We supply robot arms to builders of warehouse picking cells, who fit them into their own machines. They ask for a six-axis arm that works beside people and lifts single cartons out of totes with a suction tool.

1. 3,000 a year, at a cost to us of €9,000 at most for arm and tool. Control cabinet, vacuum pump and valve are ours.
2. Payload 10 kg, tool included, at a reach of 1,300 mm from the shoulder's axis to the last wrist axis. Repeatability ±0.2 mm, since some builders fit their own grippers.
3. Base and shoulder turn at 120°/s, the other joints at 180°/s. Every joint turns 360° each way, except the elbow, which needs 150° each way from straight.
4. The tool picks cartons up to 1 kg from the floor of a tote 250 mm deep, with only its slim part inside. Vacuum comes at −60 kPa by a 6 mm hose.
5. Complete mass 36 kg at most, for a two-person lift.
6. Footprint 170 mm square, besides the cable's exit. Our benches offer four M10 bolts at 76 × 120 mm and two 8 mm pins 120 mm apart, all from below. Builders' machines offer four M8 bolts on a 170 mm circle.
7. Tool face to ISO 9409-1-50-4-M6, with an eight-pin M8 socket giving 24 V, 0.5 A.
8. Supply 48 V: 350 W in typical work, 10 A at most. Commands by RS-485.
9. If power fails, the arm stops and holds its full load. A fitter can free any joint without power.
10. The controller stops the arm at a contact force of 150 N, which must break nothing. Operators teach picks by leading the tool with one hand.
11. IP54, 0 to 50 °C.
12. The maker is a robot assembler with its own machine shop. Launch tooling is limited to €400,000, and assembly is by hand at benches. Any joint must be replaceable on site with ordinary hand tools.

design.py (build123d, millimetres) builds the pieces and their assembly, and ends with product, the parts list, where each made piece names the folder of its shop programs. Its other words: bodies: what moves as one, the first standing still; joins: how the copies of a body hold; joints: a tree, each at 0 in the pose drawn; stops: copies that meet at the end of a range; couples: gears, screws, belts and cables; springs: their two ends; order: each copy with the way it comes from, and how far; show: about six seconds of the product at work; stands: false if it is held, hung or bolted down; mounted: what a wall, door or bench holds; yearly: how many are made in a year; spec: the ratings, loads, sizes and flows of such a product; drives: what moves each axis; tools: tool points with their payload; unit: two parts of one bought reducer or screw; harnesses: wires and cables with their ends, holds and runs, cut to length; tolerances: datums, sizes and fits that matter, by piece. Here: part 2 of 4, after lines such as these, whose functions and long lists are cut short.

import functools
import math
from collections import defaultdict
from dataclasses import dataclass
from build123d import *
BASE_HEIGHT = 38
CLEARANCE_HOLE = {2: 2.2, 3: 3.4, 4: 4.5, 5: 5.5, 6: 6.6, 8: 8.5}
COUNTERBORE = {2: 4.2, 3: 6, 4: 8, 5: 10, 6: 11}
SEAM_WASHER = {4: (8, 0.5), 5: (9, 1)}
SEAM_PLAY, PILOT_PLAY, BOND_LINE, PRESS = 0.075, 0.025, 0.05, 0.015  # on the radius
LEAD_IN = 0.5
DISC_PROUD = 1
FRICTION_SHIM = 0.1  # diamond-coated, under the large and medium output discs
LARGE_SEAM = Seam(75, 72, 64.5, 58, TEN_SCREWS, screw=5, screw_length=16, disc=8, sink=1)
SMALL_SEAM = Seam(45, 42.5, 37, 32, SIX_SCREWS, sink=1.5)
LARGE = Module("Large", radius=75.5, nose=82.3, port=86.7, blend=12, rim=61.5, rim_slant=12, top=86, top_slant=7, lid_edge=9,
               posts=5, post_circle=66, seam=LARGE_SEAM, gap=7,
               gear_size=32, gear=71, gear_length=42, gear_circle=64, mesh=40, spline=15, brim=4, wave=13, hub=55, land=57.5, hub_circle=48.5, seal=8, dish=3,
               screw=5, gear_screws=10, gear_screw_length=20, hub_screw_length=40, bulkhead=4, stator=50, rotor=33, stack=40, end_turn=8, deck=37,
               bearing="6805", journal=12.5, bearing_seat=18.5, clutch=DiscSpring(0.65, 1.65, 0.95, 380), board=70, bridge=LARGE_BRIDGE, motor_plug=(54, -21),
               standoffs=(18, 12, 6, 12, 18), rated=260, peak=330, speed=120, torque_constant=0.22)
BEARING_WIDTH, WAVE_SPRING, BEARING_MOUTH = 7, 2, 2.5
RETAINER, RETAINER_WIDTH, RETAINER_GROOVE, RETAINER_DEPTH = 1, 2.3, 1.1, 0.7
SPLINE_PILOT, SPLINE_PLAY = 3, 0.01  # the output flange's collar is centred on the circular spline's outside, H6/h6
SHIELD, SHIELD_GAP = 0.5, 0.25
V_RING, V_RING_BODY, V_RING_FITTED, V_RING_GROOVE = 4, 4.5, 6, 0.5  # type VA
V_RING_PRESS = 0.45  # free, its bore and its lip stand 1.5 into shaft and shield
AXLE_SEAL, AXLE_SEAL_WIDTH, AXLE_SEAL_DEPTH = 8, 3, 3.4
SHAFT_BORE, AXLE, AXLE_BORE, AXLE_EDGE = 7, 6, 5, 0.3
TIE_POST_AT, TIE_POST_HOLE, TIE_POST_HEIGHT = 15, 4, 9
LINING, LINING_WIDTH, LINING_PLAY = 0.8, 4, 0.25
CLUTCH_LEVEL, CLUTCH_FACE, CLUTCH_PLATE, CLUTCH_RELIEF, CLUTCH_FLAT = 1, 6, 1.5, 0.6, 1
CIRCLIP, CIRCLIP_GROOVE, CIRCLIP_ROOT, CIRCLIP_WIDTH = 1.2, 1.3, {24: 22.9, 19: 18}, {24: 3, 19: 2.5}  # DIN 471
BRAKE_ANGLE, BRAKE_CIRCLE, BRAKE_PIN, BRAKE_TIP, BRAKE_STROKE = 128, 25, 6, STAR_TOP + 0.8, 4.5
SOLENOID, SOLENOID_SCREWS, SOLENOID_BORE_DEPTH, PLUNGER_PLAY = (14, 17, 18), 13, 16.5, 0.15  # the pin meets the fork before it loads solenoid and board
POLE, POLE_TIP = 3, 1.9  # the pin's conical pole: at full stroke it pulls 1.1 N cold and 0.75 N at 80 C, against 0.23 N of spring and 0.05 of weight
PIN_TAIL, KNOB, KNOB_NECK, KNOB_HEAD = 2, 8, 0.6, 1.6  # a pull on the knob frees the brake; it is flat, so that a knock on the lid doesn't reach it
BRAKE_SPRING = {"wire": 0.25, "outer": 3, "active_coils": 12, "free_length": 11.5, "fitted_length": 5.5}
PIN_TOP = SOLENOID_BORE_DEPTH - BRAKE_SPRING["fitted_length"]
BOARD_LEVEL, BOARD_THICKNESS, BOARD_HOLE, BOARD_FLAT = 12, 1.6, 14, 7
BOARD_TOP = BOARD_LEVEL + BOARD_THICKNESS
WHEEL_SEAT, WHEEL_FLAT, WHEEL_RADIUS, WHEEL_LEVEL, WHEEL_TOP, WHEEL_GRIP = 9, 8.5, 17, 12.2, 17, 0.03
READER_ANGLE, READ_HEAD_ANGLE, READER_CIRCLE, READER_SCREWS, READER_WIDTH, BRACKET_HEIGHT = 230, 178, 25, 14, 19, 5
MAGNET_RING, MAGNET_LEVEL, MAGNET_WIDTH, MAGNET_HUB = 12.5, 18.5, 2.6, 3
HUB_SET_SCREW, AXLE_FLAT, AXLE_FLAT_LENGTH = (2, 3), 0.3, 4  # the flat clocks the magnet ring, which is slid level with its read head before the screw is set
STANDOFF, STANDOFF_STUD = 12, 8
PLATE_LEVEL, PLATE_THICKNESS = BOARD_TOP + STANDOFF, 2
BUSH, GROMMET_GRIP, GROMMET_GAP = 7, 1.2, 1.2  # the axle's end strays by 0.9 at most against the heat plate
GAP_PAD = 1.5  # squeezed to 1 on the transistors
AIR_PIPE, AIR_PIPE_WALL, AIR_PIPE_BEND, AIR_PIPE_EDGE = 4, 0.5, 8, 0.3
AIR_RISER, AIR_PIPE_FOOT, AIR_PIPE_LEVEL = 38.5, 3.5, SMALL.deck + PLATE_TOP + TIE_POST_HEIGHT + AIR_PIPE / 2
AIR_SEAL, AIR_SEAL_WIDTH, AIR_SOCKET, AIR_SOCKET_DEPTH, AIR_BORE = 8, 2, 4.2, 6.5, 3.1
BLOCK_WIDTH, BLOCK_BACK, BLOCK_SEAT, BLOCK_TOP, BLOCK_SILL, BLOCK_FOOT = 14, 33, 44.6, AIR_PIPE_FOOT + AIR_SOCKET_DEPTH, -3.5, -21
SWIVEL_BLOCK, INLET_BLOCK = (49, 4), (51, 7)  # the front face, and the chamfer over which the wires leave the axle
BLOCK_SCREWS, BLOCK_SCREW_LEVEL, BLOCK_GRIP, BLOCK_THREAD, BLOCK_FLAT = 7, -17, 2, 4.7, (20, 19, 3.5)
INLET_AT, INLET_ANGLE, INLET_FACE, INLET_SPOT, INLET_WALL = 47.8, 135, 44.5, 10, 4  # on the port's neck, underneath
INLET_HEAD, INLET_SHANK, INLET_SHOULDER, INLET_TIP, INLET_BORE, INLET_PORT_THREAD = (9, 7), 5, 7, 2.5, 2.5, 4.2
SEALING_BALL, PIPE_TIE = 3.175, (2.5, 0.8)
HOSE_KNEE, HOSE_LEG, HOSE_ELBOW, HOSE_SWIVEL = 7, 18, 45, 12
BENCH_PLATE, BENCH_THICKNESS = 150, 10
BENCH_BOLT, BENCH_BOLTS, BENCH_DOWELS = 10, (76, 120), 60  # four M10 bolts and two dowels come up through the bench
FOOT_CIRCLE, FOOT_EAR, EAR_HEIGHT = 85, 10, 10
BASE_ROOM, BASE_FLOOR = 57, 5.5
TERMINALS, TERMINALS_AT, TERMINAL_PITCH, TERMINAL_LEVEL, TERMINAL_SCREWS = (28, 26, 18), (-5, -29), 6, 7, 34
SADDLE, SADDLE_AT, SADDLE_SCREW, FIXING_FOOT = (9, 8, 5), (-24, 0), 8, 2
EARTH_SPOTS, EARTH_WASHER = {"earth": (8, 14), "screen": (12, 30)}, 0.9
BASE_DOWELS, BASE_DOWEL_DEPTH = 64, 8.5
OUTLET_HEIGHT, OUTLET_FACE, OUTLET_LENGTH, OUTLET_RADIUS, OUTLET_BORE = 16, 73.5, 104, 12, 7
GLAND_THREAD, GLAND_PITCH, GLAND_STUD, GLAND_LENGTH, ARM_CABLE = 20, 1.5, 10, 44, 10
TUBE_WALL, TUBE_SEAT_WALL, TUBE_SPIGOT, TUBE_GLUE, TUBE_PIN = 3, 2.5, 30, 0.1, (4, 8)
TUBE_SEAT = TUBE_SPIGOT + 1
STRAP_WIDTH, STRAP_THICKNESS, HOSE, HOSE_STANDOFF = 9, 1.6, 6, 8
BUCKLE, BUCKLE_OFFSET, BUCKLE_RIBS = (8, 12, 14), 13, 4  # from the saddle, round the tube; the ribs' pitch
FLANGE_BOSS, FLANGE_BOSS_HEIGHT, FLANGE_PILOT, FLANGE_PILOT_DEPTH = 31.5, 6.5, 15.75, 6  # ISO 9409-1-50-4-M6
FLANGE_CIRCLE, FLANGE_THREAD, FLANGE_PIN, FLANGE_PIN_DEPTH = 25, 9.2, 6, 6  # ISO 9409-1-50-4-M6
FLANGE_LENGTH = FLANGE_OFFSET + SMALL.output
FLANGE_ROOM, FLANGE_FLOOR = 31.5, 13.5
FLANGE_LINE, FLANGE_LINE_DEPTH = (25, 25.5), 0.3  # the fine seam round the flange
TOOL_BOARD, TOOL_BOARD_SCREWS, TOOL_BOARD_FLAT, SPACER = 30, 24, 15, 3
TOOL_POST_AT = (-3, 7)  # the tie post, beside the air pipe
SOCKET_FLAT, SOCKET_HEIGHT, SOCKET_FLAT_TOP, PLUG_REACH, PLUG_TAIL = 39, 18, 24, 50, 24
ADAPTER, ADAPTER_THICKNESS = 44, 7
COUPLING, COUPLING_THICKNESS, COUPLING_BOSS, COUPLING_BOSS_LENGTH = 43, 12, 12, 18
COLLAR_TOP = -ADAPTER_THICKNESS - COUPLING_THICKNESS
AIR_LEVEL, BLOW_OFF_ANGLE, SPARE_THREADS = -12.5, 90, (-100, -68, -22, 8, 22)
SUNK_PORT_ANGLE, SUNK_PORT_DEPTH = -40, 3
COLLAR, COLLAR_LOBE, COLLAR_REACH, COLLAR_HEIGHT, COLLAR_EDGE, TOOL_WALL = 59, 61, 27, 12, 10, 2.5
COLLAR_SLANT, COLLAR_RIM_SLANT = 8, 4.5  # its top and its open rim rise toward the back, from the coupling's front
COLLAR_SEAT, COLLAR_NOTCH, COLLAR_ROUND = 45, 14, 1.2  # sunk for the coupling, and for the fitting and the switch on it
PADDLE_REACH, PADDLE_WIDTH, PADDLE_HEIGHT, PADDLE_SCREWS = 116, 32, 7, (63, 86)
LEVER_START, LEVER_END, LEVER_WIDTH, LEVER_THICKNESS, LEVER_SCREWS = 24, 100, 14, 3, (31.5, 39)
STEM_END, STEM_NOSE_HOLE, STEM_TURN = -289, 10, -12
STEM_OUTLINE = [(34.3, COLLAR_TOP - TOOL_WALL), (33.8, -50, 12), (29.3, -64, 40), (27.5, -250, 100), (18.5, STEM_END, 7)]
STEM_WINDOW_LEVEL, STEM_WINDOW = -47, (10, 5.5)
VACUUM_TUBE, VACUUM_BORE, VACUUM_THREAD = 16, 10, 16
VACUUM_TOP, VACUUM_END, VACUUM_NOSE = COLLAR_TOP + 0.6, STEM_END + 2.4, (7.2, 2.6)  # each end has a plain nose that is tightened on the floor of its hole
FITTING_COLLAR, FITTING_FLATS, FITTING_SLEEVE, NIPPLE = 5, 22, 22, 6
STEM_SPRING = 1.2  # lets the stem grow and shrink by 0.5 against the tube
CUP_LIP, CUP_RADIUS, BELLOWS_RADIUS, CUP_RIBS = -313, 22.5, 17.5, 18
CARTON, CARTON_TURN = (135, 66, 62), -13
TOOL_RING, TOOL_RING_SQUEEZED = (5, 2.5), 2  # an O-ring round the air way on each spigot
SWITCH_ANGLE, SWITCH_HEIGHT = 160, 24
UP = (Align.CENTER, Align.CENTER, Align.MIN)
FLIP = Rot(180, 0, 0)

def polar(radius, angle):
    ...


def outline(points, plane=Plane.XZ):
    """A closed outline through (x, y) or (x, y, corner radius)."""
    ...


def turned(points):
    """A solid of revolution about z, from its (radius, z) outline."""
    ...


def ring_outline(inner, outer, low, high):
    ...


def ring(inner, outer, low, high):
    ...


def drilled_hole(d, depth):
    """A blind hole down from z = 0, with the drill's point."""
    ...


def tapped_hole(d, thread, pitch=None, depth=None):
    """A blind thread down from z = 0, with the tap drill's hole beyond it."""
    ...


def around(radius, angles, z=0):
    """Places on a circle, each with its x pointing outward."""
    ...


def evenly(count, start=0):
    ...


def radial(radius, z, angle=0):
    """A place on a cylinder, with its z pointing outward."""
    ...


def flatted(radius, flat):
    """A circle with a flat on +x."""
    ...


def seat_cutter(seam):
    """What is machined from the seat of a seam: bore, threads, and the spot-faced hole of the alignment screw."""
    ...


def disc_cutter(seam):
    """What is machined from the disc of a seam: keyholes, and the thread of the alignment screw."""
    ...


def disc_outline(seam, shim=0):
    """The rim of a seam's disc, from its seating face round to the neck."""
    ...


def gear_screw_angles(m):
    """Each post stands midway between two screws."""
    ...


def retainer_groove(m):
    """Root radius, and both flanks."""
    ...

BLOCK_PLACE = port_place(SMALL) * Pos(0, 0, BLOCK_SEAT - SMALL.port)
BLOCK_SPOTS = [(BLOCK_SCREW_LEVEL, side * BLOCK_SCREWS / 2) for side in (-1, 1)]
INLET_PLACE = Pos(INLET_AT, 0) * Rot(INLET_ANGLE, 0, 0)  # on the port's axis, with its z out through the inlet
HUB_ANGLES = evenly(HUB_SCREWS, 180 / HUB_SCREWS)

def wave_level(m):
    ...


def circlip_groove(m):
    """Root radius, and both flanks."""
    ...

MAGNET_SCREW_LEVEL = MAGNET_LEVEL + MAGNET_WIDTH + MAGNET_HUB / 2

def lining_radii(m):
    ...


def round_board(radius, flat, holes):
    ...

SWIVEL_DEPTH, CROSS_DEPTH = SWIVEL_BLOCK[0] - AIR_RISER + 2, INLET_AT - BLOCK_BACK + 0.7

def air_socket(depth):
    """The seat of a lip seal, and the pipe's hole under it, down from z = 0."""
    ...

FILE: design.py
def air_block(front, edge):
    """Its foot is screwed to the port's floor, and its head reaches through the window."""
    with BuildPart() as part:
        extrude(outline([(BLOCK_BACK, BLOCK_SILL), (BLOCK_SEAT, BLOCK_SILL), (BLOCK_SEAT, BLOCK_FOOT), (front, BLOCK_FOOT),
                         (front, BLOCK_TOP - edge), (front - edge, BLOCK_TOP), (BLOCK_BACK, BLOCK_TOP)]), amount=BLOCK_WIDTH / 2, both=True)
        with Locations(*[BLOCK_PLACE * Pos(*spot, front - BLOCK_SEAT) for spot in BLOCK_SPOTS]):
            CounterBoreHole(CLEARANCE_HOLE[2] / 2, COUNTERBORE[2] / 2, front - BLOCK_SEAT - BLOCK_GRIP)
        with Locations((AIR_RISER, 0, BLOCK_TOP)):
            add(air_socket(AIR_SOCKET_DEPTH), mode=Mode.SUBTRACT)
            add(drilled_hole(AIR_PIPE - 2 * AIR_PIPE_WALL, BLOCK_TOP), mode=Mode.SUBTRACT)
    return part.part


def make_swivel_block():
    """In wrist 3; the pipe of wrist 2 turns in its front."""
    with BuildPart() as part:
        add(air_block(*SWIVEL_BLOCK))
        with Locations(radial(SWIVEL_BLOCK[0], 0)):
            add(air_socket(SWIVEL_DEPTH), mode=Mode.SUBTRACT)
    return part.part


def make_inlet_block():
    """In wrist 2; a ball closes its cross hole."""
    with BuildPart() as part:
        add(air_block(*INLET_BLOCK))
        with Locations(radial(BLOCK_BACK, 0) * FLIP):
            add(drilled_hole(AIR_BORE, CROSS_DEPTH), mode=Mode.SUBTRACT)
        with Locations(INLET_PLACE * Pos(0, 0, BLOCK_WIDTH)):
            CounterBoreHole(AIR_PIPE / 2 + BOND_LINE, (INLET_SHANK + LEAD_IN) / 2, BLOCK_WIDTH - INLET_SHOULDER + LEAD_IN, BLOCK_WIDTH - LEAD_IN)
    return part.part


INLET_TOP = INLET_FACE + INLET_HEAD[1]


def inlet_stem_outline():
    tip, shank, head = AIR_PIPE / 2, INLET_SHANK / 2, INLET_HEAD[0] / 2
    return [(tip - AIR_PIPE_EDGE, INLET_TIP), (tip, INLET_TIP + AIR_PIPE_EDGE), (tip, INLET_SHOULDER), (shank, INLET_SHOULDER), (shank, INLET_FACE),
            (head, INLET_FACE), (head, INLET_TOP - AIR_PIPE_EDGE), (head - AIR_PIPE_EDGE, INLET_TOP)]


def make_inlet_stem():
    """It carries the hose's fitting. Retaining compound bonds and seals it in the port's neck and in the inlet block."""
    with BuildPart() as part:
        revolve(outline([(INLET_BORE / 2, INLET_TIP), *inlet_stem_outline(), (INLET_BORE / 2, INLET_TOP)]), Axis.Z)
        with Locations((0, 0, INLET_TOP)):
            add(tapped_hole(5, INLET_PORT_THREAD), mode=Mode.SUBTRACT)
    return part.part


def make_air_pipe(end):
    with BuildPart() as part:
        with BuildLine(Plane.XZ) as path:
            FilletPolyline((AIR_RISER, AIR_PIPE_FOOT), (AIR_RISER, AIR_PIPE_LEVEL), (0, AIR_PIPE_LEVEL), (0, end), radius=AIR_PIPE_BEND)
        with BuildSketch(Plane.XY.offset(AIR_PIPE_FOOT)), Locations((AIR_RISER, 0)):
            Circle(AIR_PIPE / 2)
            Circle(AIR_PIPE / 2 - AIR_PIPE_WALL, mode=Mode.SUBTRACT)
        sweep(path=path.line)
        chamfer([face.outer_wire().edge() for face in part.faces().filter_by(GeomType.PLANE)], AIR_PIPE_EDGE)
    return part.part


# ---------------------------------------------------------------- base
FOOT_ANGLES, DOWEL_ANGLES = evenly(4, 45), (105, 285)
BASE_SEAT = Pos(0, 0, BASE_HEIGHT)
BENCH_HOLES = [(x * BENCH_BOLTS[0] / 2, y * BENCH_BOLTS[1] / 2) for x in (-1, 1) for y in (-1, 1)]


def make_bench_plate():
    with BuildPart() as part:
        with BuildSketch():
            RectangleRounded(BENCH_PLATE, BENCH_PLATE, 5)
        extrude(amount=BENCH_THICKNESS)
        with Locations(*around(FOOT_CIRCLE, FOOT_ANGLES), *around(BASE_DOWELS, DOWEL_ANGLES), *around(BENCH_DOWELS, (0, 180))):
            Hole(4)
        with Locations(*[(*spot, BENCH_THICKNESS) for spot in BENCH_HOLES]):
            Hole(BENCH_BOLT / 2)
    return part.part


def base_foot():
    with BuildSketch() as foot:
        Circle(LARGE_SEAM.radius)
        with Locations(*around(FOOT_CIRCLE / 2, FOOT_ANGLES)):
            SlotCenterToCenter(FOOT_CIRCLE, 2 * FOOT_EAR)
        fillet([v for v in foot.vertices() if abs(math.hypot(v.X, v.Y) - LARGE_SEAM.radius) < 0.01 and abs(v.Y) > 1], FOOT_EAR)
    return foot.sketch


def dowel_slot():
    with BuildSketch() as slot, Locations(*around(BASE_DOWELS + 2, DOWEL_ANGLES[1:])):
        SlotOverall(13, 8.05)
    return slot.sketch


TERMINAL_SPOTS = [(TERMINALS_AT[0], TERMINALS_AT[1] + side * TERMINAL_SCREWS / 2) for side in (-1, 1)]
FLOOR_THREADS = {3: [*TERMINAL_SPOTS, (SADDLE_AT[0], SADDLE_AT[1] + SADDLE_SCREW)], 4: list(EARTH_SPOTS.values())}


def make_base():
    with BuildPart() as part:
        extrude(base_foot(), amount=EAR_HEIGHT)
        Cylinder(LARGE_SEAM.radius, BASE_HEIGHT, align=UP)
        add(ring(0, BASE_ROOM, BASE_FLOOR, BASE_HEIGHT), mode=Mode.SUBTRACT)
        for d, spots in FLOOR_THREADS.items():
            with Locations(*spots):
                Hole(d / 2)
        with Locations(BASE_SEAT):
            add(seat_cutter(LARGE_SEAM), mode=Mode.SUBTRACT)
        with Locations(*around(FOOT_CIRCLE, FOOT_ANGLES)):
            Hole(CLEARANCE_HOLE[8] / 2)
        with BuildSketch():  # an 8 hole and an 8 x 13 slot take the locating pins
            with Locations(polar(BASE_DOWELS, DOWEL_ANGLES[0])):
                Circle(4)
            add(dowel_slot())
        extrude(amount=BASE_DOWEL_DEPTH, mode=Mode.SUBTRACT)
        with Locations(radial(OUTLET_FACE, OUTLET_HEIGHT)):
            add(turned([(0, 3), (OUTLET_RADIUS + 0.5, 3), (OUTLET_RADIUS + 0.5, 0), (GLAND_THREAD / 2, 0), (GLAND_THREAD / 2, -22), (0, -22)]), mode=Mode.SUBTRACT)
    return part.part


def stud_outline(d, pitch, length):
    """A turned thread below z = 0, from its tip to its relief."""
    r, root = d / 2, d / 2 - 0.8 * pitch
    return [(r - pitch, -length), (r, pitch - length), (r, -2 * pitch), (root, -2 * pitch), (root, 0)]


OUTLET_STUD, OUTLET_THREAD, OUTLET_DRILLED, OUTLET_FLATS = 15, 12.5, 15, (22, 6, 20)  # across flats, from, to
OUTLET_BAND, OUTLET_NECK = (13, 35, 45), (11.5, 90)  # radius, from, to


def cable_outlet_outline():
    (band, start, end), (neck, step) = OUTLET_BAND, OUTLET_NECK
    return [*stud_outline(GLAND_THREAD, GLAND_PITCH, OUTLET_STUD), (OUTLET_RADIUS, 0), (OUTLET_RADIUS, start), (band, start), (band, end), (OUTLET_RADIUS, end),
            (OUTLET_RADIUS, step), (neck, step), (neck, OUTLET_LENGTH)]


def make_cable_outlet():
    across, start, end = OUTLET_FLATS
    with BuildPart() as part:
        revolve(outline([(OUTLET_BORE, -OUTLET_STUD), *cable_outlet_outline(), (OUTLET_BORE, OUTLET_LENGTH)]), Axis.Z)
        with Locations((0, 0, OUTLET_LENGTH)):
            add(tapped_hole(GLAND_THREAD, OUTLET_THREAD, GLAND_PITCH, OUTLET_DRILLED), mode=Mode.SUBTRACT)
        with Locations(*around(across / 2 + 2, (0, 180), start)):
            Box(4, 20, end - start, align=UP, mode=Mode.SUBTRACT)
    return part.part


# ---------------------------------------------------------------- tubes
def tube_pin_places(end, length):
    """Both holes are drilled in one jig, which sets the axes at the link's ends parallel."""
    return [radial(end.tube, z, end.pin_angle) for z in (TUBE_SPIGOT / 2, length - TUBE_SPIGOT / 2)]


def make_tube(end, length):
    bore, seat = end.tube - TUBE_WALL, end.tube - TUBE_SEAT_WALL
    with BuildPart() as part:
        revolve(outline([(seat, 0), (end.tube, 0), (end.tube, length), (seat, length), (seat, length - TUBE_SEAT), (bore, length - TUBE_SEAT), (bore, TUBE_SEAT), (seat, TUBE_SEAT)]), Axis.Z)
        with Locations(*tube_pin_places(end, length)):
            Hole(TUBE_PIN[0] / 2, TUBE_PIN[1])
    return part.part


def flange_pin_place(end):
    return radial(end.tube, end.length + TUBE_SPIGOT / 2, end.pin_angle)


def tube_flange_outlines(end):
    """Outside and inside, each from the seam into the tube."""
    seam, spigot, tip = end.seam, end.tube - TUBE_SEAT_WALL - TUBE_GLUE, end.length + TUBE_SPIGOT
    flare, rim = seam.radius - end.tube, end.ring + 2.5
    cone = [(end.tube, rim + 0.35 * flare, 0.6 * flare)] if flare > 5 else [(end.tube, end.length - 1)]
    outside = [*disc_outline(seam), (seam.neck, DISC_PROUD), (seam.neck, end.ring), (seam.radius, end.ring), (seam.radius, rim), *cone,
               (end.tube, end.length), (spigot, end.length), (spigot, tip - 1), (spigot - 1, tip)]
    throat, mouth = min(seam.neck, spigot - 0.5) - 4, spigot - 3
    inside = [(throat + LEAD_IN, seam.ledge), (throat, seam.ledge + LEAD_IN), (throat, rim + 2), (mouth, rim + 2 + mouth - throat), (mouth, tip)]
    return outside, inside


def make_tube_flange(end):
    outside, inside = tube_flange_outlines(end)
    with BuildPart() as part:
        revolve(outline(outside + inside[::-1]), Axis.Z)
        add(disc_cutter(end.seam), mode=Mode.SUBTRACT)
        with Locations(flange_pin_place(end)):
            Hole(TUBE_PIN[0] / 2, TUBE_PIN[1])
    return part.part


# ---------------------------------------------------------------- tool flange and suction tool
FLANGE_ANGLES = evenly(4, 45)
FLANGE_SEAT = Pos(0, 0, FLANGE_LENGTH)
TOOL_BOARD_THREAD = 6.3


def tool_flange_outline():
    r = SMALL_SEAM.radius
    return [(FLANGE_BOSS - LEAD_IN, 0), (FLANGE_BOSS, LEAD_IN), (FLANGE_BOSS, FLANGE_BOSS_HEIGHT), (r - 1.5, FLANGE_BOSS_HEIGHT), (r, FLANGE_BOSS_HEIGHT + 1.5), (r, FLANGE_LENGTH)]


def recess_outline(face, depth):
    """The 31.5 H7 centring recess, up from a face."""
    return [(0, face + depth), (FLANGE_PILOT, face + depth), (FLANGE_PILOT, face + LEAD_IN), (FLANGE_PILOT + LEAD_IN, face)]


def spigot_outline(face, height):
    r = FLANGE_PILOT - PILOT_PLAY
    return [(r, face), (r, face + height - LEAD_IN), (r - LEAD_IN, face + height)]


def make_tool_flange():
    with BuildPart() as part:
        revolve(outline([*recess_outline(0, FLANGE_PILOT_DEPTH), *tool_flange_outline(), (FLANGE_ROOM, FLANGE_LENGTH), (FLANGE_ROOM, FLANGE_FLOOR), (0, FLANGE_FLOOR)]), Axis.Z)
        add(ring(SMALL_SEAM.radius - FLANGE_LINE_DEPTH, SMALL_SEAM.radius + 1, *FLANGE_LINE), mode=Mode.SUBTRACT)
        with Locations((0, 0, FLANGE_FLOOR)):
            add(air_socket(FLANGE_FLOOR), mode=Mode.SUBTRACT)
        with Locations(FLANGE_SEAT):
            add(seat_cutter(SMALL_SEAM), mode=Mode.SUBTRACT)
        with Locations(*[place * FLIP for place in around(FLANGE_CIRCLE, FLANGE_ANGLES)]):
            add(tapped_hole(6, FLANGE_THREAD), mode=Mode.SUBTRACT)
        with Locations(Pos(FLANGE_CIRCLE, 0) * FLIP):
            add(drilled_hole(FLANGE_PIN, FLANGE_PIN_DEPTH), mode=Mode.SUBTRACT)
        with Locations(*around(TOOL_BOARD_SCREWS, (90, 270), FLANGE_FLOOR)):
            add(tapped_hole(3, TOOL_BOARD_THREAD), mode=Mode.SUBTRACT)
        with Locations((SOCKET_FLAT + 5, 0, 0)):
            Box(10, 60, SOCKET_FLAT_TOP, align=UP, mode=Mode.SUBTRACT)
        with Locations(radial(SOCKET_FLAT, SOCKET_HEIGHT)):  # M8 x 1
            Hole(4, 10)
    return part.part


TOOL_BOARD_HOLES = [(polar(TOOL_BOARD_SCREWS, a), 3.2) for a in (90, 270)] + [(TOOL_POST_AT, TIE_POST_HOLE), ((0, 0), AIR_PIPE + 2)]


def make_tool_board():
    return round_board(TOOL_BOARD, TOOL_BOARD_FLAT, TOOL_BOARD_HOLES)


ADAPTER_SPIGOT, ADAPTER_RECESS, COUPLING_SPIGOT, COUPLING_COUNTERBORE = 5, 3, 2.5, 1.5
TOOL_GLAND = TOOL_RING[0] + 2 * TOOL_RING[1]
ADAPTER_GLAND, COUPLING_GLAND = FLANGE_PILOT_DEPTH - TOOL_RING_SQUEEZED, ADAPTER_RECESS - ADAPTER_THICKNESS - TOOL_RING_SQUEEZED  # the floors under the O-rings


def make_tool_adapter():
    with BuildPart() as part:
        revolve(outline([*recess_outline(-ADAPTER_THICKNESS, ADAPTER_RECESS), (ADAPTER, -ADAPTER_THICKNESS), (ADAPTER, -LEAD_IN), (ADAPTER - LEAD_IN, 0),
                         *spigot_outline(0, ADAPTER_SPIGOT), (0, ADAPTER_SPIGOT)]), Axis.Z)
        with Locations(*around(FLANGE_CIRCLE, FLANGE_ANGLES)):
            Hole(CLEARANCE_HOLE[6] / 2)
        with Locations((FLANGE_CIRCLE, 0)):
            Hole(FLANGE_PIN / 2)
        with Locations((0, 0, ADAPTER_SPIGOT)):
            CounterBoreHole(TOOL_RING[0] / 2, TOOL_GLAND / 2, ADAPTER_SPIGOT - ADAPTER_GLAND)
    return part.part


COUPLING_END = COLLAR_TOP - COUPLING_BOSS_LENGTH
COUPLING_THREAD, COUPLING_CHAMBER, COUPLING_PIN_DEPTH, AIR_THREAD, LEVER_THREAD = 17, 25.5, 4.5, 7, 5.8
AIR_FACE, AIR_DEPTH = 9, 40
BLOW_OFF_PORT, SWITCH_PORT = (radial(COUPLING - LEAD_IN, AIR_LEVEL, a) for a in (BLOW_OFF_ANGLE, SWITCH_ANGLE))
SUNK_PORT = radial(COUPLING - SUNK_PORT_DEPTH, AIR_LEVEL, SUNK_PORT_ANGLE)
SPARE_PORTS = [radial(COUPLING, AIR_LEVEL, a) for a in SPARE_THREADS]


def lever_pocket():
    with BuildSketch() as pocket, Locations((LEVER_START - 0.5, 0)):
        RectangleRounded(26, LEVER_WIDTH + 0.4, 3.5, align=(Align.MIN, Align.CENTER))
    return pocket.sketch


def vacuum_tube_seat(thread, depth):
    """An M16 x 1 thread down from z = 0, with a flat floor."""
    r = VACUUM_THREAD / 2
    return turned([(0, 0), (r, 0), (r, -thread), (r - 0.5, -thread), (r - 0.5, -depth), (0, -depth)])


def make_tool_coupling():
    top = -ADAPTER_THICKNESS
    with BuildPart() as part:
        revolve(outline([(0, COUPLING_END), (COUPLING_BOSS - LEAD_IN, COUPLING_END), (COUPLING_BOSS, COUPLING_END + LEAD_IN), (COUPLING_BOSS, COLLAR_TOP),
                         (COUPLING, COLLAR_TOP), (COUPLING, top), *spigot_outline(top, COUPLING_SPIGOT), (0, top + COUPLING_SPIGOT)]), Axis.Z)
        with Locations(*[place * FLIP for place in around(FLANGE_CIRCLE, FLANGE_ANGLES, COLLAR_TOP)]):
            CounterBoreHole(CLEARANCE_HOLE[6] / 2, COUNTERBORE[6] / 2, COUPLING_COUNTERBORE)
        with Locations((FLANGE_CIRCLE, 0, top)):
            add(drilled_hole(FLANGE_PIN + 0.1, COUPLING_PIN_DEPTH), mode=Mode.SUBTRACT)
        with Locations(Pos(0, 0, COUPLING_END) * FLIP):
            add(vacuum_tube_seat(COUPLING_THREAD, VACUUM_TOP - COUPLING_END), mode=Mode.SUBTRACT)
            add(drilled_hole(VACUUM_BORE, COUPLING_CHAMBER), mode=Mode.SUBTRACT)
        with Locations((0, 0, top + COUPLING_SPIGOT)):
            CounterBoreHole(TOOL_RING[0] / 2, TOOL_GLAND / 2, top + COUPLING_SPIGOT - COUPLING_GLAND)
        with Locations(BLOW_OFF_PORT, SWITCH_PORT):  # M5 with a sealing face
            Cylinder(AIR_FACE / 2, 1, align=UP, mode=Mode.SUBTRACT)
            add(tapped_hole(5, AIR_THREAD, depth=AIR_DEPTH), mode=Mode.SUBTRACT)
        with Locations(SUNK_PORT):
            Cylinder(AIR_FACE / 2, SUNK_PORT_DEPTH + 1, align=UP, mode=Mode.SUBTRACT)
        with Locations(SUNK_PORT, *SPARE_PORTS):
            add(tapped_hole(5, AIR_THREAD), mode=Mode.SUBTRACT)
        with BuildSketch(Plane.XY.offset(COLLAR_TOP)):
            add(lever_pocket())
        extrude(amount=LEVER_THICKNESS, mode=Mode.SUBTRACT)
        with Locations(*[Pos(x, 0, COLLAR_TOP + LEVER_THICKNESS) * FLIP for x in LEVER_SCREWS]):
            add(tapped_hole(3, LEVER_THREAD), mode=Mode.SUBTRACT)
    return part.part


def make_paddle_lever():
    with BuildPart() as part:
        with BuildSketch(), Locations((LEVER_START, 0)):
            RectangleRounded(LEVER_END - LEVER_START, LEVER_WIDTH, 3.5, align=(Align.MIN, Align.CENTER))
        extrude(amount=LEVER_THICKNESS)
        with Locations(*[Pos(x, 0) * FLIP for x in LEVER_SCREWS]):
            CounterSinkHole(CLEARANCE_HOLE[3] / 2, 3.4, counter_sink_angle=90)
        with Locations(*[(x, 0) for x in PADDLE_SCREWS]):
            Hole(1.5)
    return part.part


def paddle_body(inset):
    half, start, end = PADDLE_WIDTH / 2 - inset, COUPLING + 0.5 + inset, PADDLE_REACH - inset
    with BuildPart() as part:
        extrude(outline([(start, -half + 3, 5.5 - inset), (end, -half, half - 1), (end, half, half - 1), (start, half - 3, 5.5 - inset)], Plane.XY),
                amount=PADDLE_HEIGHT - inset, dir=(0, 0, 1), taper=2)
        fillet(part.edges().group_by(Axis.Z)[-1], 2.8 - inset)
    return part.part


@functools.cache
def paddle_skin():
    with BuildPart() as part:
        add(paddle_body(0))
        with Locations(*[(x, 0, PADDLE_HEIGHT - 1) for x in PADDLE_SCREWS]):
            Cone(3.1, 3.2, 1, align=UP, mode=Mode.SUBTRACT)
    return part.part


def make_paddle():
    with BuildPart() as part:
        add(paddle_skin())
        add(paddle_body(2), mode=Mode.SUBTRACT)
        with Locations(*[(x, 0, LEVER_THICKNESS) for x in PADDLE_SCREWS]):
            Cone(3.9, 4, 2.5, align=UP)
            Cone(1.8, 1.7, 3, align=UP, mode=Mode.SUBTRACT)
        with BuildSketch(), Locations((COUPLING, 0)):  # the lever enters here
            Rectangle(10, LEVER_WIDTH + 0.8)
        extrude(amount=LEVER_THICKNESS, taper=3, mode=Mode.SUBTRACT)
    return part.part


def collar_plane(drop, slant):
    """So far under the coupling's front edge, and rising toward the back."""
    return Plane(Pos(COUPLING, 0, COLLAR_TOP - drop) * Rot(0, slant, 0))


COLLAR_RIM = collar_plane(COLLAR_HEIGHT, COLLAR_RIM_SLANT)


def collar_body(inset):
    """The cushion-shaped guard round the coupling, which is drawn out a little toward the back."""
    front, back, seat = COLLAR - inset, COLLAR_LOBE - inset, COLLAR_SEAT + inset
    lean = 90 + math.degrees(math.asin((front - back) / COLLAR_REACH))
    (ax, ay), (bx, by) = polar(front, lean), polar(back, lean)
    bx -= COLLAR_REACH
    with BuildPart() as well:
        with BuildSketch(Plane.XY.offset(COLLAR_TOP - inset)) as plan:
            Circle(seat)
            for angle, reach in ((BLOW_OFF_ANGLE, 2 * COLLAR), (SWITCH_ANGLE, COUPLING + SWITCH_HEIGHT - 3)):
                with Locations(*around(reach / 2, [angle])):
                    SlotCenterToCenter(reach, COLLAR_NOTCH + 2 * inset)
            fillet([v for v in plan.vertices() if abs(math.hypot(v.X, v.Y) - seat) < 0.01 and abs(v.Y) > 1], 5 - inset)
        extrude(amount=2 * COLLAR_HEIGHT, taper=-2)
        fillet(well.edges().group_by(Axis.Z)[0], COLLAR_ROUND + inset)
    with BuildPart() as part:
        with BuildSketch(Plane.XY.offset(COLLAR_TOP - COLLAR_HEIGHT - 2)):
            with BuildLine():
                ThreePointArc((ax, -ay), (front, 0), (ax, ay))
                Line((ax, ay), (bx, by))
                ThreePointArc((bx, by), (-COLLAR_REACH - back, 0), (bx, -by))
                Line((bx, -by), (ax, -ay))
            make_face()
        extrude(amount=3 * COLLAR_HEIGHT, taper=2)
        split(bisect_by=collar_plane(inset, COLLAR_SLANT), keep=Keep.BOTTOM)
        fillet(part.faces().sort_by(Axis.Z)[-1].edges(), COLLAR_EDGE - inset)
        split(bisect_by=COLLAR_RIM)
        add(well.part, mode=Mode.SUBTRACT)
        fillet(part.edges(Select.NEW), COLLAR_ROUND)
    return part.part

def make_collar():
    roof, rib = COLLAR_TOP - TOOL_WALL, STEM_OUTLINE[0][0] + 0.5
    with BuildPart() as part:
        add(collar_body(0))
        add(collar_body(TOOL_WALL), mode=Mode.SUBTRACT)
        revolve(outline([(rib, roof), (rib + 0.2, roof - 3), (rib + 1.3, roof - 3), (rib + 1.5, roof)]), Axis.Z)  # centres the stem
        with Locations((0, 0, roof)):
            Cone(COUPLING_BOSS + 0.3, COUPLING_BOSS + 0.2, TOOL_WALL, align=UP, mode=Mode.SUBTRACT)
        with Locations(*around(FLANGE_CIRCLE, FLANGE_ANGLES, roof)):  # the heads of the tool screws clock the collar
            Cone(5.5, 5.4, TOOL_WALL, align=UP, mode=Mode.SUBTRACT)
    return part.part


def stem_body(inset):
    *side, (r, z, corner) = STEM_OUTLINE
    return turned([(0, side[0][1]), *[(p[0] - inset, *p[1:]) for p in side], (r - 0.8 * inset, z + inset, corner - inset), (0, z + inset)])


def stem_window():
    """The oval vent in the stem's neck, with its slanting bar."""
    half, high = STEM_WINDOW
    with BuildPart() as part:
        for corners in ([(-half, -high, 4.5), (-0.5, -high, 1), (4.5, high, 1), (-half, high, 4.5)], [(2, -high, 0.8), (half, -high, 4.5), (half, high, 1.2), (7, high, 1.2)]):
            extrude(outline(corners, Plane((28, 0, STEM_WINDOW_LEVEL), (0, 1, 0), (1, 0, 0))), amount=8, dir=(1, 0, 0), taper=-2)
    return part.part


def stem_nose_hole():
    return turned([(0, STEM_END), (STEM_NOSE_HOLE, STEM_END), (STEM_NOSE_HOLE + 0.1, STEM_END + TOOL_WALL), (0, STEM_END + TOOL_WALL)])


def make_stem():
    with BuildPart() as part:
        add(stem_body(0))
        for room in (stem_body(TOOL_WALL), stem_nose_hole(), stem_window()):
            add(room, mode=Mode.SUBTRACT)
    return part.part


VACUUM_THREAD_LENGTH = 21.5


def vacuum_tube_end(end, inward):
    (nose, length), r = VACUUM_NOSE, VACUUM_TUBE / 2
    return [(nose, end), (nose, end + inward * (length - r + nose)), (r, end + inward * length)]


def make_vacuum_tube():  # carries the cup; its upper thread is locked for good, the lower has a sealant that lets go
    bore = VACUUM_BORE / 2
    return turned([(bore, VACUUM_END), *vacuum_tube_end(VACUUM_END, 1), *vacuum_tube_end(VACUUM_TOP, -1)[::-1], (bore, VACUUM_TOP)])


CUP_TOP = STEM_END - FITTING_COLLAR
FITTING, FITTING_BORE, NIPPLE_RADIUS, FITTING_THREAD, FILTER = 12.5, 3, 6, 18, (4.5, 1)
BARB, BARB_NECK, FITTING_SHOULDER = 8, 2.5, STEM_END - STEM_SPRING  # the cup is buttoned over the barb


def cup_fitting_outline():
    tip, top, sleeve = CUP_TOP - NIPPLE, STEM_END + FITTING_SLEEVE, STEM_NOSE_HOLE - 0.2
    return [(NIPPLE_RADIUS, tip), (BARB, tip + 2.5), (BARB, CUP_TOP), (FITTING, CUP_TOP),
            (FITTING, FITTING_SHOULDER), (sleeve, FITTING_SHOULDER), (sleeve, top - LEAD_IN), (sleeve - LEAD_IN, top)]


def make_cup_fitting():
    outside = cup_fitting_outline()
    tip, top = outside[0][1], outside[-1][1]
    with BuildPart() as part:
        revolve(outline([(FITTING_BORE, tip + FILTER[1]), (FILTER[0], tip + FILTER[1]), (FILTER[0], tip), *outside, (FITTING_BORE, top)]), Axis.Z)
        add(ring(NIPPLE_RADIUS, BARB, CUP_TOP - BARB_NECK, CUP_TOP), mode=Mode.SUBTRACT)
        with Locations((0, 0, top)):
            add(vacuum_tube_seat(FITTING_THREAD, top - VACUUM_END), mode=Mode.SUBTRACT)
        with Locations(*around(FITTING_FLATS / 2 + 2, (90, 270), CUP_TOP)):
            Box(4, 20, FITTING_COLLAR, align=UP, mode=Mode.SUBTRACT)
    return part.part


# ---------------------------------------------------------------- bought units, drawn to their outside sizes
def race_split(m):
    return m.hub + 1.5


def hub_screw_seat(m):
    return m.output + m.seam.ledge + m.screw + 1


def bored_ring(points, circle, angles, d):
    with BuildPart() as part:
        revolve(outline(points), Axis.Z)
        with Locations(*around(circle, angles)):
            Hole(d / 2, 200)
    return part.part


def make_flexspline(m):
    inner, outer, brim, back = m.mesh - 0.7, m.mesh - 0.1, m.shoulder - m.brim, m.shoulder - SHIELD
    points = [(inner, wave_level(m)), (outer, wave_level(m)), (outer, brim), (m.gear - PILOT_PLAY, brim), (m.gear - PILOT_PLAY, back - LEAD_IN), (m.gear - LEAD_IN, back), (inner, back)]
    return bored_ring(points, m.gear_circle, gear_screw_angles(m), CLEARANCE_HOLE[m.screw])


def make_outer_race(m):
    return bored_ring(ring_outline(race_split(m) + 0.05, m.gear - PILOT_PLAY, m.gear_face + m.spline + 1, m.shoulder - m.brim), m.gear_circle, gear_screw_angles(m), m.screw)


def make_inner_race(m):
    return bored_ring(ring_outline(m.mesh + 0.4, race_split(m), m.gear_face + m.spline, m.shoulder - m.brim - 0.5), m.hub_circle, HUB_ANGLES, m.screw)


def make_circular_spline(m):
    return bored_ring(ring_outline(m.mesh, m.hub - SPLINE_PLAY, m.gear_face, m.gear_face + m.spline), m.hub_circle, HUB_ANGLES, CLEARANCE_HOLE[m.screw])


def shim_radii(m):
    return m.seam.circle - 6, m.seam.seat - LEAD_IN


def make_friction_shim(m):
    """The seam's screws hold it in the seat, and its diamonds bite into seat and disc."""
    ledge = m.seam.ledge
    return bored_ring(ring_outline(*shim_radii(m), ledge, ledge + FRICTION_SHIM), m.seam.circle, m.seam.angles, CLEARANCE_HOLE[m.seam.screw])


def make_wave_generator(m):
    return chamfered_ring(m.shaft - PRESS, m.mesh - 0.75, wave_level(m), wave_level(m) + m.wave)


def chamfered_ring(inner, outer, low, high, edge=0.3):
    return turned([(inner, low + edge), (inner + edge, low), (outer - edge, low), (outer, low + edge), (outer, high - edge), (outer - edge, high), (inner + edge, high), (inner, high - edge)])


def make_stator(m):
    bore, outer, start, end = m.rotor + 0.5, m.stator - BOND_LINE, m.stack_end - m.stack, m.stack_end
    coil_in, coil_out = m.rotor + 2, m.stator - 2.2
    return turned([(bore, start), (coil_in, start), (coil_in, start - m.end_turn, 2), (coil_out, start - m.end_turn, 2), (coil_out, start), (outer, start),
                   (outer, end - LEAD_IN), (outer - LEAD_IN, end), (coil_out, end), (coil_out, end + m.end_turn, 2), (coil_in, end + m.end_turn, 2), (coil_in, end), (bore, end)])


def make_rotor(m):
    with BuildPart() as part:
        add(chamfered_ring(m.shaft + BOND_LINE / 2, m.rotor, m.stack_end - m.stack, m.stack_end))
        if m is LARGE:  # hollow between hub and yoke
            add(ring(m.shaft + 3, m.rotor - 7, m.stack_end - m.stack + 6, m.stack_end), mode=Mode.SUBTRACT)
    return part.part


def ball_track(radius):
    return [(radius, 2.4), (radius - 0.8, 2.7), (radius - 0.8, BEARING_WIDTH - 2.7), (radius, BEARING_WIDTH - 2.4)]


def make_bearing_inner(m):
    inner, outer = m.journal, m.journal + 1.9
    return turned([(inner, 0.3), (inner + 0.3, 0), (outer, 0), *ball_track(outer), (outer, BEARING_WIDTH), (inner + 0.3, BEARING_WIDTH), (inner, BEARING_WIDTH - 0.3)])


def make_bearing_outer(m):
    inner, outer = m.journal + 2, m.bearing_seat
    return turned([(inner, 0), (outer - 0.3, 0), (outer, 0.3), (outer, BEARING_WIDTH - 0.3), (outer - 0.3, BEARING_WIDTH), (inner, BEARING_WIDTH), *ball_track(inner)[::-1]])


def make_wave_spring(m):
    return ring(m.bearing_seat - 3, m.bearing_seat - 0.5, 0, WAVE_SPRING)


def make_output_seal(m):
    lip, outer = m.land - 0.1, m.gear + 0.1
    return turned([(m.land + 0.8, 0), (outer, 0), (outer, m.seal), (outer - 1.5, m.seal), (outer - 1.5, 1.5),
                   (m.land + 2.3, 1.5), (m.land + 1.8, m.seal - 1), (m.land + 0.6, m.seal - 1), (lip, m.seal - 2)])


def make_v_ring(m):
    """It turns with the shaft, and its lip presses on the gear's side of the grease shield."""
    root = m.collar - V_RING_GROOVE
    bore, outer, lip = root - V_RING_PRESS, root + V_RING, V_RING_FITTED + V_RING_PRESS
    return turned([(bore, 0), (outer, 0), (outer, V_RING_BODY - 0.5), (root + 1.6, V_RING_BODY - 0.5), (outer, lip - 0.6), (outer - 0.3, lip),
                   (m.collar + 0.1, V_RING_BODY), (bore, V_RING_BODY)])


def make_axle_seal():
    """Its lip faces the gear, at z = 0, and runs on the wire axle."""
    lip, outer, back = AXLE - 0.1, AXLE_SEAL + 0.05, AXLE_SEAL_WIDTH
    return turned([(lip, 0.5), (AXLE + 0.4, 0.3), (AXLE + 1, back - 1), (AXLE_SEAL - 0.8, back - 1), (AXLE_SEAL - 0.8, 0), (outer, 0), (outer, back), (AXLE + 0.5, back)])


def make_air_seal():
    """Its open side is z = 0 and faces the outside air, which presses the lip on the pipe."""
    lip, outer, back = AIR_PIPE / 2 - 0.1, AIR_SEAL / 2 + 0.05, -AIR_SEAL_WIDTH
    return turned([(lip, -0.6), (lip + 0.6, -0.2), (lip + 1, back + 0.8), (outer - 0.7, back + 0.8), (outer - 0.7, 0), (outer, 0), (outer, back), (lip + 0.4, back)])


def make_pipe_tie():
    """Drawn tight round the air pipe, which lies along x, and through the eye of the tie post under it."""
    (width, thick), r = PIPE_TIE, AIR_PIPE / 2
    with BuildPart() as part:
        with BuildSketch(Plane.YZ):
            add(outline([(-r - thick, -r - 1.5 - thick, thick), (r + thick, -r - 1.5 - thick, thick), (r + thick, r + thick, r), (-r - thick, r + thick, r)], Plane.XY))
            with Locations((r, 0)):
                Rectangle(3, AIR_PIPE, align=(Align.MIN, Align.CENTER))
            add(outline([(-r, -r - 1.5), (r, -r - 1.5), (r, r, r - thick), (-r, r, r - thick)], Plane.XY), mode=Mode.SUBTRACT)
        extrude(amount=width / 2, both=True)
    return part.part


def make_sealing_ball():
    with BuildPart() as part:
        Sphere(SEALING_BALL / 2)
    return part.part


def make_retaining_ring(m):
    root = retainer_groove(m)[0]
    with BuildPart() as part:
        add(ring(root - RETAINER_WIDTH, root, 0, RETAINER))
        with Locations((root, 0)):
            Box(8, 2, RETAINER, align=UP, mode=Mode.SUBTRACT)
    return part.part


def make_clutch_lining(m):
    return ring(*lining_radii(m), 0, LINING)


def make_o_ring(bore, cord):
    with BuildPart() as part:
        Torus((bore + cord) / 2, cord / 2)
    return part.part


def disc_spring_radii(m):
    return m.tail + 0.2, math.floor(m.tail + CLUTCH_FACE)


def make_disc_spring(m):
    (inner, outer), spring = disc_spring_radii(m), m.clutch
    return turned([(inner, spring.fitted - spring.thickness), (outer - 0.3, 0), (outer, 0), (outer, spring.thickness), (inner + 0.3, spring.fitted), (inner, spring.fitted)])


def make_circlip(m):
    root = circlip_groove(m)[0]
    with BuildPart() as part:
        add(ring(root, root + CIRCLIP_WIDTH[2 * m.tail], 0, CIRCLIP))
        with Locations((m.tail, 0)):
            Box(8, 3, CIRCLIP, align=UP, mode=Mode.SUBTRACT)
    return part.part


def pole_outline(play):
    return [(BRAKE_PIN / 2 + play, PIN_TOP - POLE), (POLE_TIP + play, PIN_TOP)]


def make_brake_solenoid():
    with BuildPart() as part:
        Box(*SOLENOID, align=UP)
        fillet(part.edges().filter_by(Axis.Z), 1.5)
        revolve(outline([(0, 0), (BRAKE_PIN / 2 + PLUNGER_PLAY, 0), *pole_outline(PLUNGER_PLAY), (0, PIN_TOP)]), Axis.Z, mode=Mode.SUBTRACT)
        Cylinder(BRAKE_SPRING["outer"] / 2 + 0.1, SOLENOID_BORE_DEPTH, align=UP, mode=Mode.SUBTRACT)
        Hole(PIN_TAIL / 2 + 2 * PLUNGER_PLAY)
        with Locations(*around(SOLENOID_SCREWS / 2, (90, 270))):
            Hole(1, 5.5)
    return part.part


KNOB_LEVEL, KNOB_THREAD = SOLENOID[2] + BRAKE_STROKE + 0.3, 1.8


def make_brake_pin():
    r, tip = BRAKE_PIN / 2, BRAKE_TIP - BOARD_TOP
    end = KNOB_LEVEL + KNOB_THREAD
    return turned([(0, tip), (r - 0.3, tip), (r, tip + 0.3), *pole_outline(0), (PIN_TAIL / 2, PIN_TOP), (PIN_TAIL / 2, end), (0, end)])


def make_brake_knob():
    r, top = PIN_TAIL / 2, KNOB_NECK + KNOB_HEAD
    return turned([(r, 0), (2 * r, 0), (2 * r, KNOB_NECK), (KNOB / 2, KNOB_NECK), (KNOB / 2, top, 0.5), (0, top), (0, KNOB_THREAD), (r, KNOB_THREAD)])


MAGNET_SCREW_AT = radial(AXLE - AXLE_FLAT, MAGNET_SCREW_LEVEL, 180)


def make_code_wheel():
    """Pushed on the shaft's flat, down to its shoulder."""
    with BuildPart() as part:
        revolve(outline([(0, WHEEL_LEVEL), (BOARD_HOLE - 2, WHEEL_LEVEL), (BOARD_HOLE - 2, WHEEL_TOP - 0.6), (WHEEL_RADIUS, WHEEL_TOP - 0.6), (WHEEL_RADIUS, WHEEL_TOP), (0, WHEEL_TOP)]), Axis.Z)
        extrude(flatted(WHEEL_SEAT - WHEEL_GRIP, WHEEL_FLAT), amount=WHEEL_TOP, mode=Mode.SUBTRACT)
    return part.part


def make_reader_bracket():
    with BuildPart() as part:
        Box(6, READER_WIDTH, BRACKET_HEIGHT, align=UP)
        with Locations(*around(READER_SCREWS / 2, (90, 270))):
            Hole(1)
    return part.part


READER_THICKNESS = 2.5


def reader_block(reach):
    with BuildPart() as part:
        inner = reach - READER_CIRCLE
        extrude(outline([(3, -READER_WIDTH / 2), (3, READER_WIDTH / 2), (-3, READER_WIDTH / 2), (inner, 5), (inner, -5), (-3, -READER_WIDTH / 2)], Plane.XY), amount=READER_THICKNESS, dir=(0, 0, 1))
        with Locations(*around(READER_SCREWS / 2, (90, 270))):
            Hole(CLEARANCE_HOLE[2] / 2)
    return part.part


def make_motor_encoder_reader():
    reach, slot = BOARD_HOLE, WHEEL_TOP - 0.3 - BOARD_TOP - BRACKET_HEIGHT
    with BuildPart() as part:
        add(reader_block(reach))
        with Locations((reach - READER_CIRCLE, 0, 0)):
            Box(4.7, 10, BRACKET_HEIGHT - 0.5, align=(Align.MIN, Align.CENTER, Align.MAX))
        with Locations((reach - READER_CIRCLE, 0, slot)):
            Box(2 * (WHEEL_RADIUS + 0.6 - reach), 12, 1.8, mode=Mode.SUBTRACT)
    return part.part


def make_output_encoder_head():
    return reader_block(MAGNET_RING + 0.7)


def make_output_encoder_ring():
    bore, hub, face = AXLE + 0.005, AXLE + HUB_SET_SCREW[1] + 0.5, MAGNET_LEVEL + MAGNET_WIDTH  # H7 on the ground axle
    with BuildPart() as part:
        revolve(outline([(bore, MAGNET_LEVEL), (MAGNET_RING, MAGNET_LEVEL), (MAGNET_RING, face), (hub, face), (hub, face + MAGNET_HUB), (bore, face + MAGNET_HUB)]), Axis.Z)
        with Locations(MAGNET_SCREW_AT):
            Hole(HUB_SET_SCREW[0] / 2, HUB_SET_SCREW[1] + 1)
    return part.part


def make_tie_post():
    """Its split barb snaps into the heat plate or the tool board; the tie goes through its eye."""
    r, under = TIE_POST_HOLE / 2 - 0.05, -PLATE_THICKNESS
    with BuildPart() as part:
        revolve(outline([(0, under - 2), (r - 0.6, under - 2), (r + 0.4, under), (r, under), (r, 0), (3.4, 0), (3.4, 1), (0, 1)]), Axis.Z)
        Box(1.2, 6, 2 - under, align=(Align.CENTER, Align.CENTER, Align.MAX), mode=Mode.SUBTRACT)
        Box(6, 3, TIE_POST_HEIGHT, align=UP)
        with Locations((0, 0, TIE_POST_HEIGHT - 2.4)):
            Box(3, 3, 1.8, mode=Mode.SUBTRACT)
    return part.part


def make_tie_saddle():
    """The wires lie across it along x, and the tie goes through its eye."""
    length, width, height = SADDLE
    with BuildPart() as part:
        Box(*SADDLE, align=UP)
        with BuildSketch(), Locations((0, SADDLE_SCREW / 2)):
            SlotCenterToCenter(SADDLE_SCREW, 7, rotation=90)
        extrude(amount=FIXING_FOOT)
        with Locations((0, 0, FIXING_FOOT)):
            Box(4, width, height - FIXING_FOOT - 1.4, align=UP, mode=Mode.SUBTRACT)
        with Locations((0, SADDLE_SCREW)):
            Hole(CLEARANCE_HOLE[3] / 2)
    return part.part


def make_terminal_block():
    """Four spring terminals side by side, each with a mouth at both ends and two slots on top for the screwdriver."""
    length, _, height = TERMINALS
    with BuildPart() as part:
        Box(*TERMINALS, align=UP)
        with BuildSketch():
            SlotCenterToCenter(TERMINAL_SCREWS, 8, rotation=90)
        extrude(amount=FIXING_FOOT)
        with Locations(*around(TERMINAL_SCREWS / 2, (90, 270))):
            Hole(CLEARANCE_HOLE[3] / 2)
        with Locations((0, 0, TERMINAL_LEVEL)), GridLocations(length, TERMINAL_PITCH, 2, 4):
            Box(2, 4, 4, mode=Mode.SUBTRACT)
        with Locations((0, 0, height)), GridLocations(length / 2, TERMINAL_PITCH, 2, 4):
            Box(3, 4, 8, mode=Mode.SUBTRACT)
    return part.part


def make_earth_washer():  # its teeth bite through the anodising
    return ring(2.15, 4, 0, EARTH_WASHER)


def make_axle_bush():
    bore, outer = AXLE + 0.05, BUSH + 0.04
    return turned([(bore, -1), (BUSH + 2, -1), (BUSH + 2, 0), (outer, 0), (outer, PLATE_THICKNESS - 0.3), (outer - 0.3, PLATE_THICKNESS), (bore, PLATE_THICKNESS)])


def make_axle_grommet():
    bore, grip = AXLE_BORE - 0.1, AXLE - 0.15
    return turned([(grip, -GROMMET_GRIP), (AXLE + 1.2, -GROMMET_GRIP), (AXLE + 1.2, 0.8, 0.5), (bore, 0.8, 0.6), (bore, 0), (grip, 0)])


def make_gap_pad(bridge):
    with BuildPart() as part:
        Box(*bridge.block[:2], GAP_PAD, align=UP)
    return part.part


def hexagon(across, low, high):
    with BuildPart() as part:
        with BuildSketch(Plane.XY.offset(low)):
            RegularPolygon(across / 2, 6, major_radius=False)
        extrude(amount=high - low)
    return part.part


def standoff_thread(length):
    return min(8, length - 1)


def make_standoff(length):
    with BuildPart() as part:
        add(hexagon(5.5, 0, length))
        add(ring(0, 1.5, -STANDOFF_STUD, 0))
        add(ring(0, 1.5, length - standoff_thread(length), length), mode=Mode.SUBTRACT)
    return part.part


def shank(d, length):
    tip = min(0.12 * d, 0.6)
    return [(0, -length), (d / 2 - tip, -length), (d / 2, tip - length)]


def make_cap_screw(d, length):
    head, key = {2: (3.8, 1.5), 3: (5.5, 2.5), 4: (7, 3), 5: (8.5, 4), 6: (10, 5), 8: (13, 6)}[d]
    with BuildPart() as part:
        revolve(outline([*shank(d, length), (d / 2, 0), (head / 2, 0), (head / 2, 0.9 * d), (0.45 * head, d), (0, d)]), Axis.Z)
        add(hexagon(key, 0.45 * d, d), mode=Mode.SUBTRACT)
    return part.part


def make_torx_screw(length):
    """M3, with a T10 socket."""
    with BuildPart() as part:
        revolve(outline([*shank(3, length), (1.5, 0), (2.75, 0), (2.75, 3, 0.3), (0, 3)]), Axis.Z)
        with BuildSketch(Plane.XY.offset(3)):
            Circle(1.4)
            with PolarLocations(1.55, 6):
                Circle(0.55, mode=Mode.SUBTRACT)
        extrude(amount=-1.3, mode=Mode.SUBTRACT)
    return part.part


def make_hexagon_screw(seam):
    """With its captive washer, whose underside is z = 0."""
    (across, height), (washer, thick) = {4: (7, 2.8), 5: (8, 3.5)}[seam.screw], SEAM_WASHER[seam.screw]
    with BuildPart() as part:
        revolve(outline([*shank(seam.screw, seam.screw_length - thick), (seam.screw / 2, 0), (washer / 2, 0), (washer / 2, thick), (0, thick)]), Axis.Z)
        add(hexagon(across, thick, thick + height))
    return part.part


def make_button_screw(length):
    with BuildPart() as part:
        revolve(outline([*shank(3, length), (1.5, 0), (2.85, 0), (2.85, 0.25), (2.2, 1.65, 1.5), (0, 1.65)]), Axis.Z)
        add(hexagon(2, 0.65, 2), mode=Mode.SUBTRACT)
    return part.part


def make_countersunk_screw():
    with BuildPart() as part:
        revolve(outline([*shank(3, 8), (1.5, -1.86), (3.36, 0), (0, 0)]), Axis.Z)
        add(hexagon(2, -1.3, 0), mode=Mode.SUBTRACT)
    return part.part


def make_set_screw(d, length):
    with BuildPart() as part:
        revolve(outline([*shank(d, length), (d / 2, 0), (0, 0)]), Axis.Z)
        add(hexagon({2: 0.9, 5: 2.5}[d], -0.4 * length, 0), mode=Mode.SUBTRACT)
    return part.part


def make_dowel(d, length):
    r = d / 2
    return turned([(0, 0), (r - 0.6, 0), (r, 0.6), (r, length - 0.6), (r - 0.6, length), (0, length)])


def make_washer():
    return ring(4.2, 8, 0, 1.6)


def make_spacer():
    return ring(1.6, 3, 0, SPACER)


def make_cable_gland():
    bore = ARM_CABLE / 2
    with BuildPart() as part:
        revolve(outline([(0, -GLAND_STUD), (GLAND_THREAD / 2, -GLAND_STUD), (GLAND_THREAD / 2, 0), (13, 0), (13, GLAND_LENGTH, 7), (0, GLAND_LENGTH)]), Axis.Z)
        add(hexagon(27, 0, 7))
        add(hexagon(27, 12, 33))
        Hole(bore)
    return part.part


def saddle_place(tube, swivel):
    return Pos(tube + HOSE_STANDOFF, 0) * Rot(swivel, 0, 0)


def make_hose_strap(tube, swivel=0):
    """A band round the tube, with a saddle for the hose on +x and a ribbed buckle beside it."""
    high, _, wide = BUCKLE
    with BuildPart() as part:
        with BuildSketch(saddle_place(tube, swivel)):
            with Locations((5 - HOSE_STANDOFF, 0)):
                RectangleRounded(16, 16, 5)
            Circle(HOSE / 2, mode=Mode.SUBTRACT)
            Rectangle(10, HOSE - 2, align=(Align.MIN, Align.CENTER), mode=Mode.SUBTRACT)
        extrude(amount=8, both=True)
        Cylinder(tube, 4 * STRAP_WIDTH, rotation=(0, 0, 180), mode=Mode.SUBTRACT)
        add(ring(tube, tube + STRAP_THICKNESS, -STRAP_WIDTH / 2, STRAP_WIDTH / 2))
        with Locations(*around(tube + high / 2, [math.degrees(BUCKLE_OFFSET / tube)])):
            Box(*BUCKLE)
            with Locations((high / 2, 0)), GridLocations(0, BUCKLE_RIBS, 1, 3):
                Box(1.6, BUCKLE_RIBS / 2, wide)
    return part.part


def make_tool_socket():
    with BuildPart() as part:
        revolve(outline([(0, -7), (4, -7), (4, 0), (5, 0), (5, 1.5), (4, 1.5), (4, 8), (0, 8)]), Axis.Z)
        with Locations((0, 0, 8), *around(2, evenly(7), 8)):  # its eight contacts
            Hole(0.35, 4)
    return part.part


def make_tool_plug():
    """The angled M8 plug, in the socket's frame; its lead leaves along -y."""
    reach = PLUG_REACH - SOCKET_FLAT + 3
    with BuildPart() as part:
        revolve(outline([(4, 2), (5.2, 2), (5.2, reach + 5, 2), (0, reach + 5), (0, 8), (4, 8)]), Axis.Z)
        with Locations(Pos(0, 0, reach) * Rot(90, 0, 0)):
            Cone(4.6, 3.4, PLUG_TAIL, align=UP)
    return part.part


def make_vacuum_switch():
    """Its head swivels, so the thread may stop at any angle."""
    with BuildPart() as part:
        revolve(outline([(0, -4), (2.5, -4), (2.5, 0), (4, 0), (4, 7), (5, 8), (5, SWITCH_HEIGHT, 1.5), (0, SWITCH_HEIGHT)]), Axis.Z)
        add(hexagon(9, 1, 6))
    return part.part


HOSE_LEG_PLACE = Pos(0, 0, HOSE_KNEE) * Rot(HOSE_ELBOW, 0, 0)


def make_hose_fitting():
    bore, end = INLET_BORE / 2, HOSE_LEG - 3
    with BuildPart() as part:
        revolve(outline([(0, -4), (2.5, -4), (2.5, 0), (4, 0), (4, HOSE_KNEE), (0, HOSE_KNEE)]), Axis.Z)
        add(hexagon(9, 0, 3))
        with Locations(HOSE_LEG_PLACE):
            Sphere(4.6)
            add(turned([(0, 0), (4, 0), (4, 2.5), (5.5, 4), (5.5, end), (0, end)]))
            add(turned([(0, 0), (bore, 0), (bore, 4), (HOSE / 2, 4), (HOSE / 2, end), (0, end)]), mode=Mode.SUBTRACT)
            Sphere(bore + 0.5, mode=Mode.SUBTRACT)
        add(ring(0, bore, -4, HOSE_KNEE), mode=Mode.SUBTRACT)
    return part.part


def make_release_ring():
    return turned([(HOSE / 2, 0), (6.5, 0), (6.5, 3, 1), (HOSE / 2, 3)])


ELBOW_FITTING, ELBOW_FITTING_TURN = (28, 20), -145  # stand-off and leg


def make_blow_off_fitting():
    out, leg = ELBOW_FITTING
    with BuildPart() as part:
        revolve(outline([(0, -4), (2.5, -4), (2.5, 0), (4, 0), (4, 7), (5, 8), (5, out + 5.5, 3), (0, out + 5.5)]), Axis.Z)
        add(hexagon(9, 1, 6))
        with Locations(radial(0, out)):
            add(turned([(0, 0), (4.5, 0), (4.5, 6), (5.8, 8), (5.8, leg), (HOSE / 2, leg), (HOSE / 2, 8), (0, 8)]))
        add(ring(0, 1.3, -4, 10), mode=Mode.SUBTRACT)
    return part.part


CUP_WAIST = CUP_TOP - 12


def make_cup_bellows():
    bore, seat = NIPPLE_RADIUS - 0.3, CUP_TOP - NIPPLE  # a lip under the nipple keeps the filter in
    return turned([(bore, CUP_TOP), (12, CUP_TOP), (BELLOWS_RADIUS + 1.5, CUP_TOP - 6, 3), (13, CUP_WAIST + 1), (13, CUP_WAIST), (10, CUP_WAIST),
                   (10, CUP_WAIST + 1.5), (BELLOWS_RADIUS - 2, CUP_TOP - 6), (11, CUP_TOP - 2.5), (10.5, seat - 1), (FITTING_BORE + 0.5, seat - 1),
                   (FITTING_BORE + 0.5, seat), (BARB - 0.15, seat), (BARB - 0.15, CUP_TOP - BARB_NECK), (bore, CUP_TOP - BARB_NECK)])


def make_stem_spring():
    return ring(STEM_NOSE_HOLE, FITTING, FITTING_SHOULDER, STEM_END)


def make_mesh_filter():
    with BuildPart() as part:
        Cylinder(FILTER[0] + 0.045, FILTER[1], align=UP)
        with Locations((0, 0), *around(2.3, evenly(6))):
            Hole(1)
    return part.part


def make_carton():
    with BuildPart() as part:
        Box(*CARTON, align=UP)
    return part.part
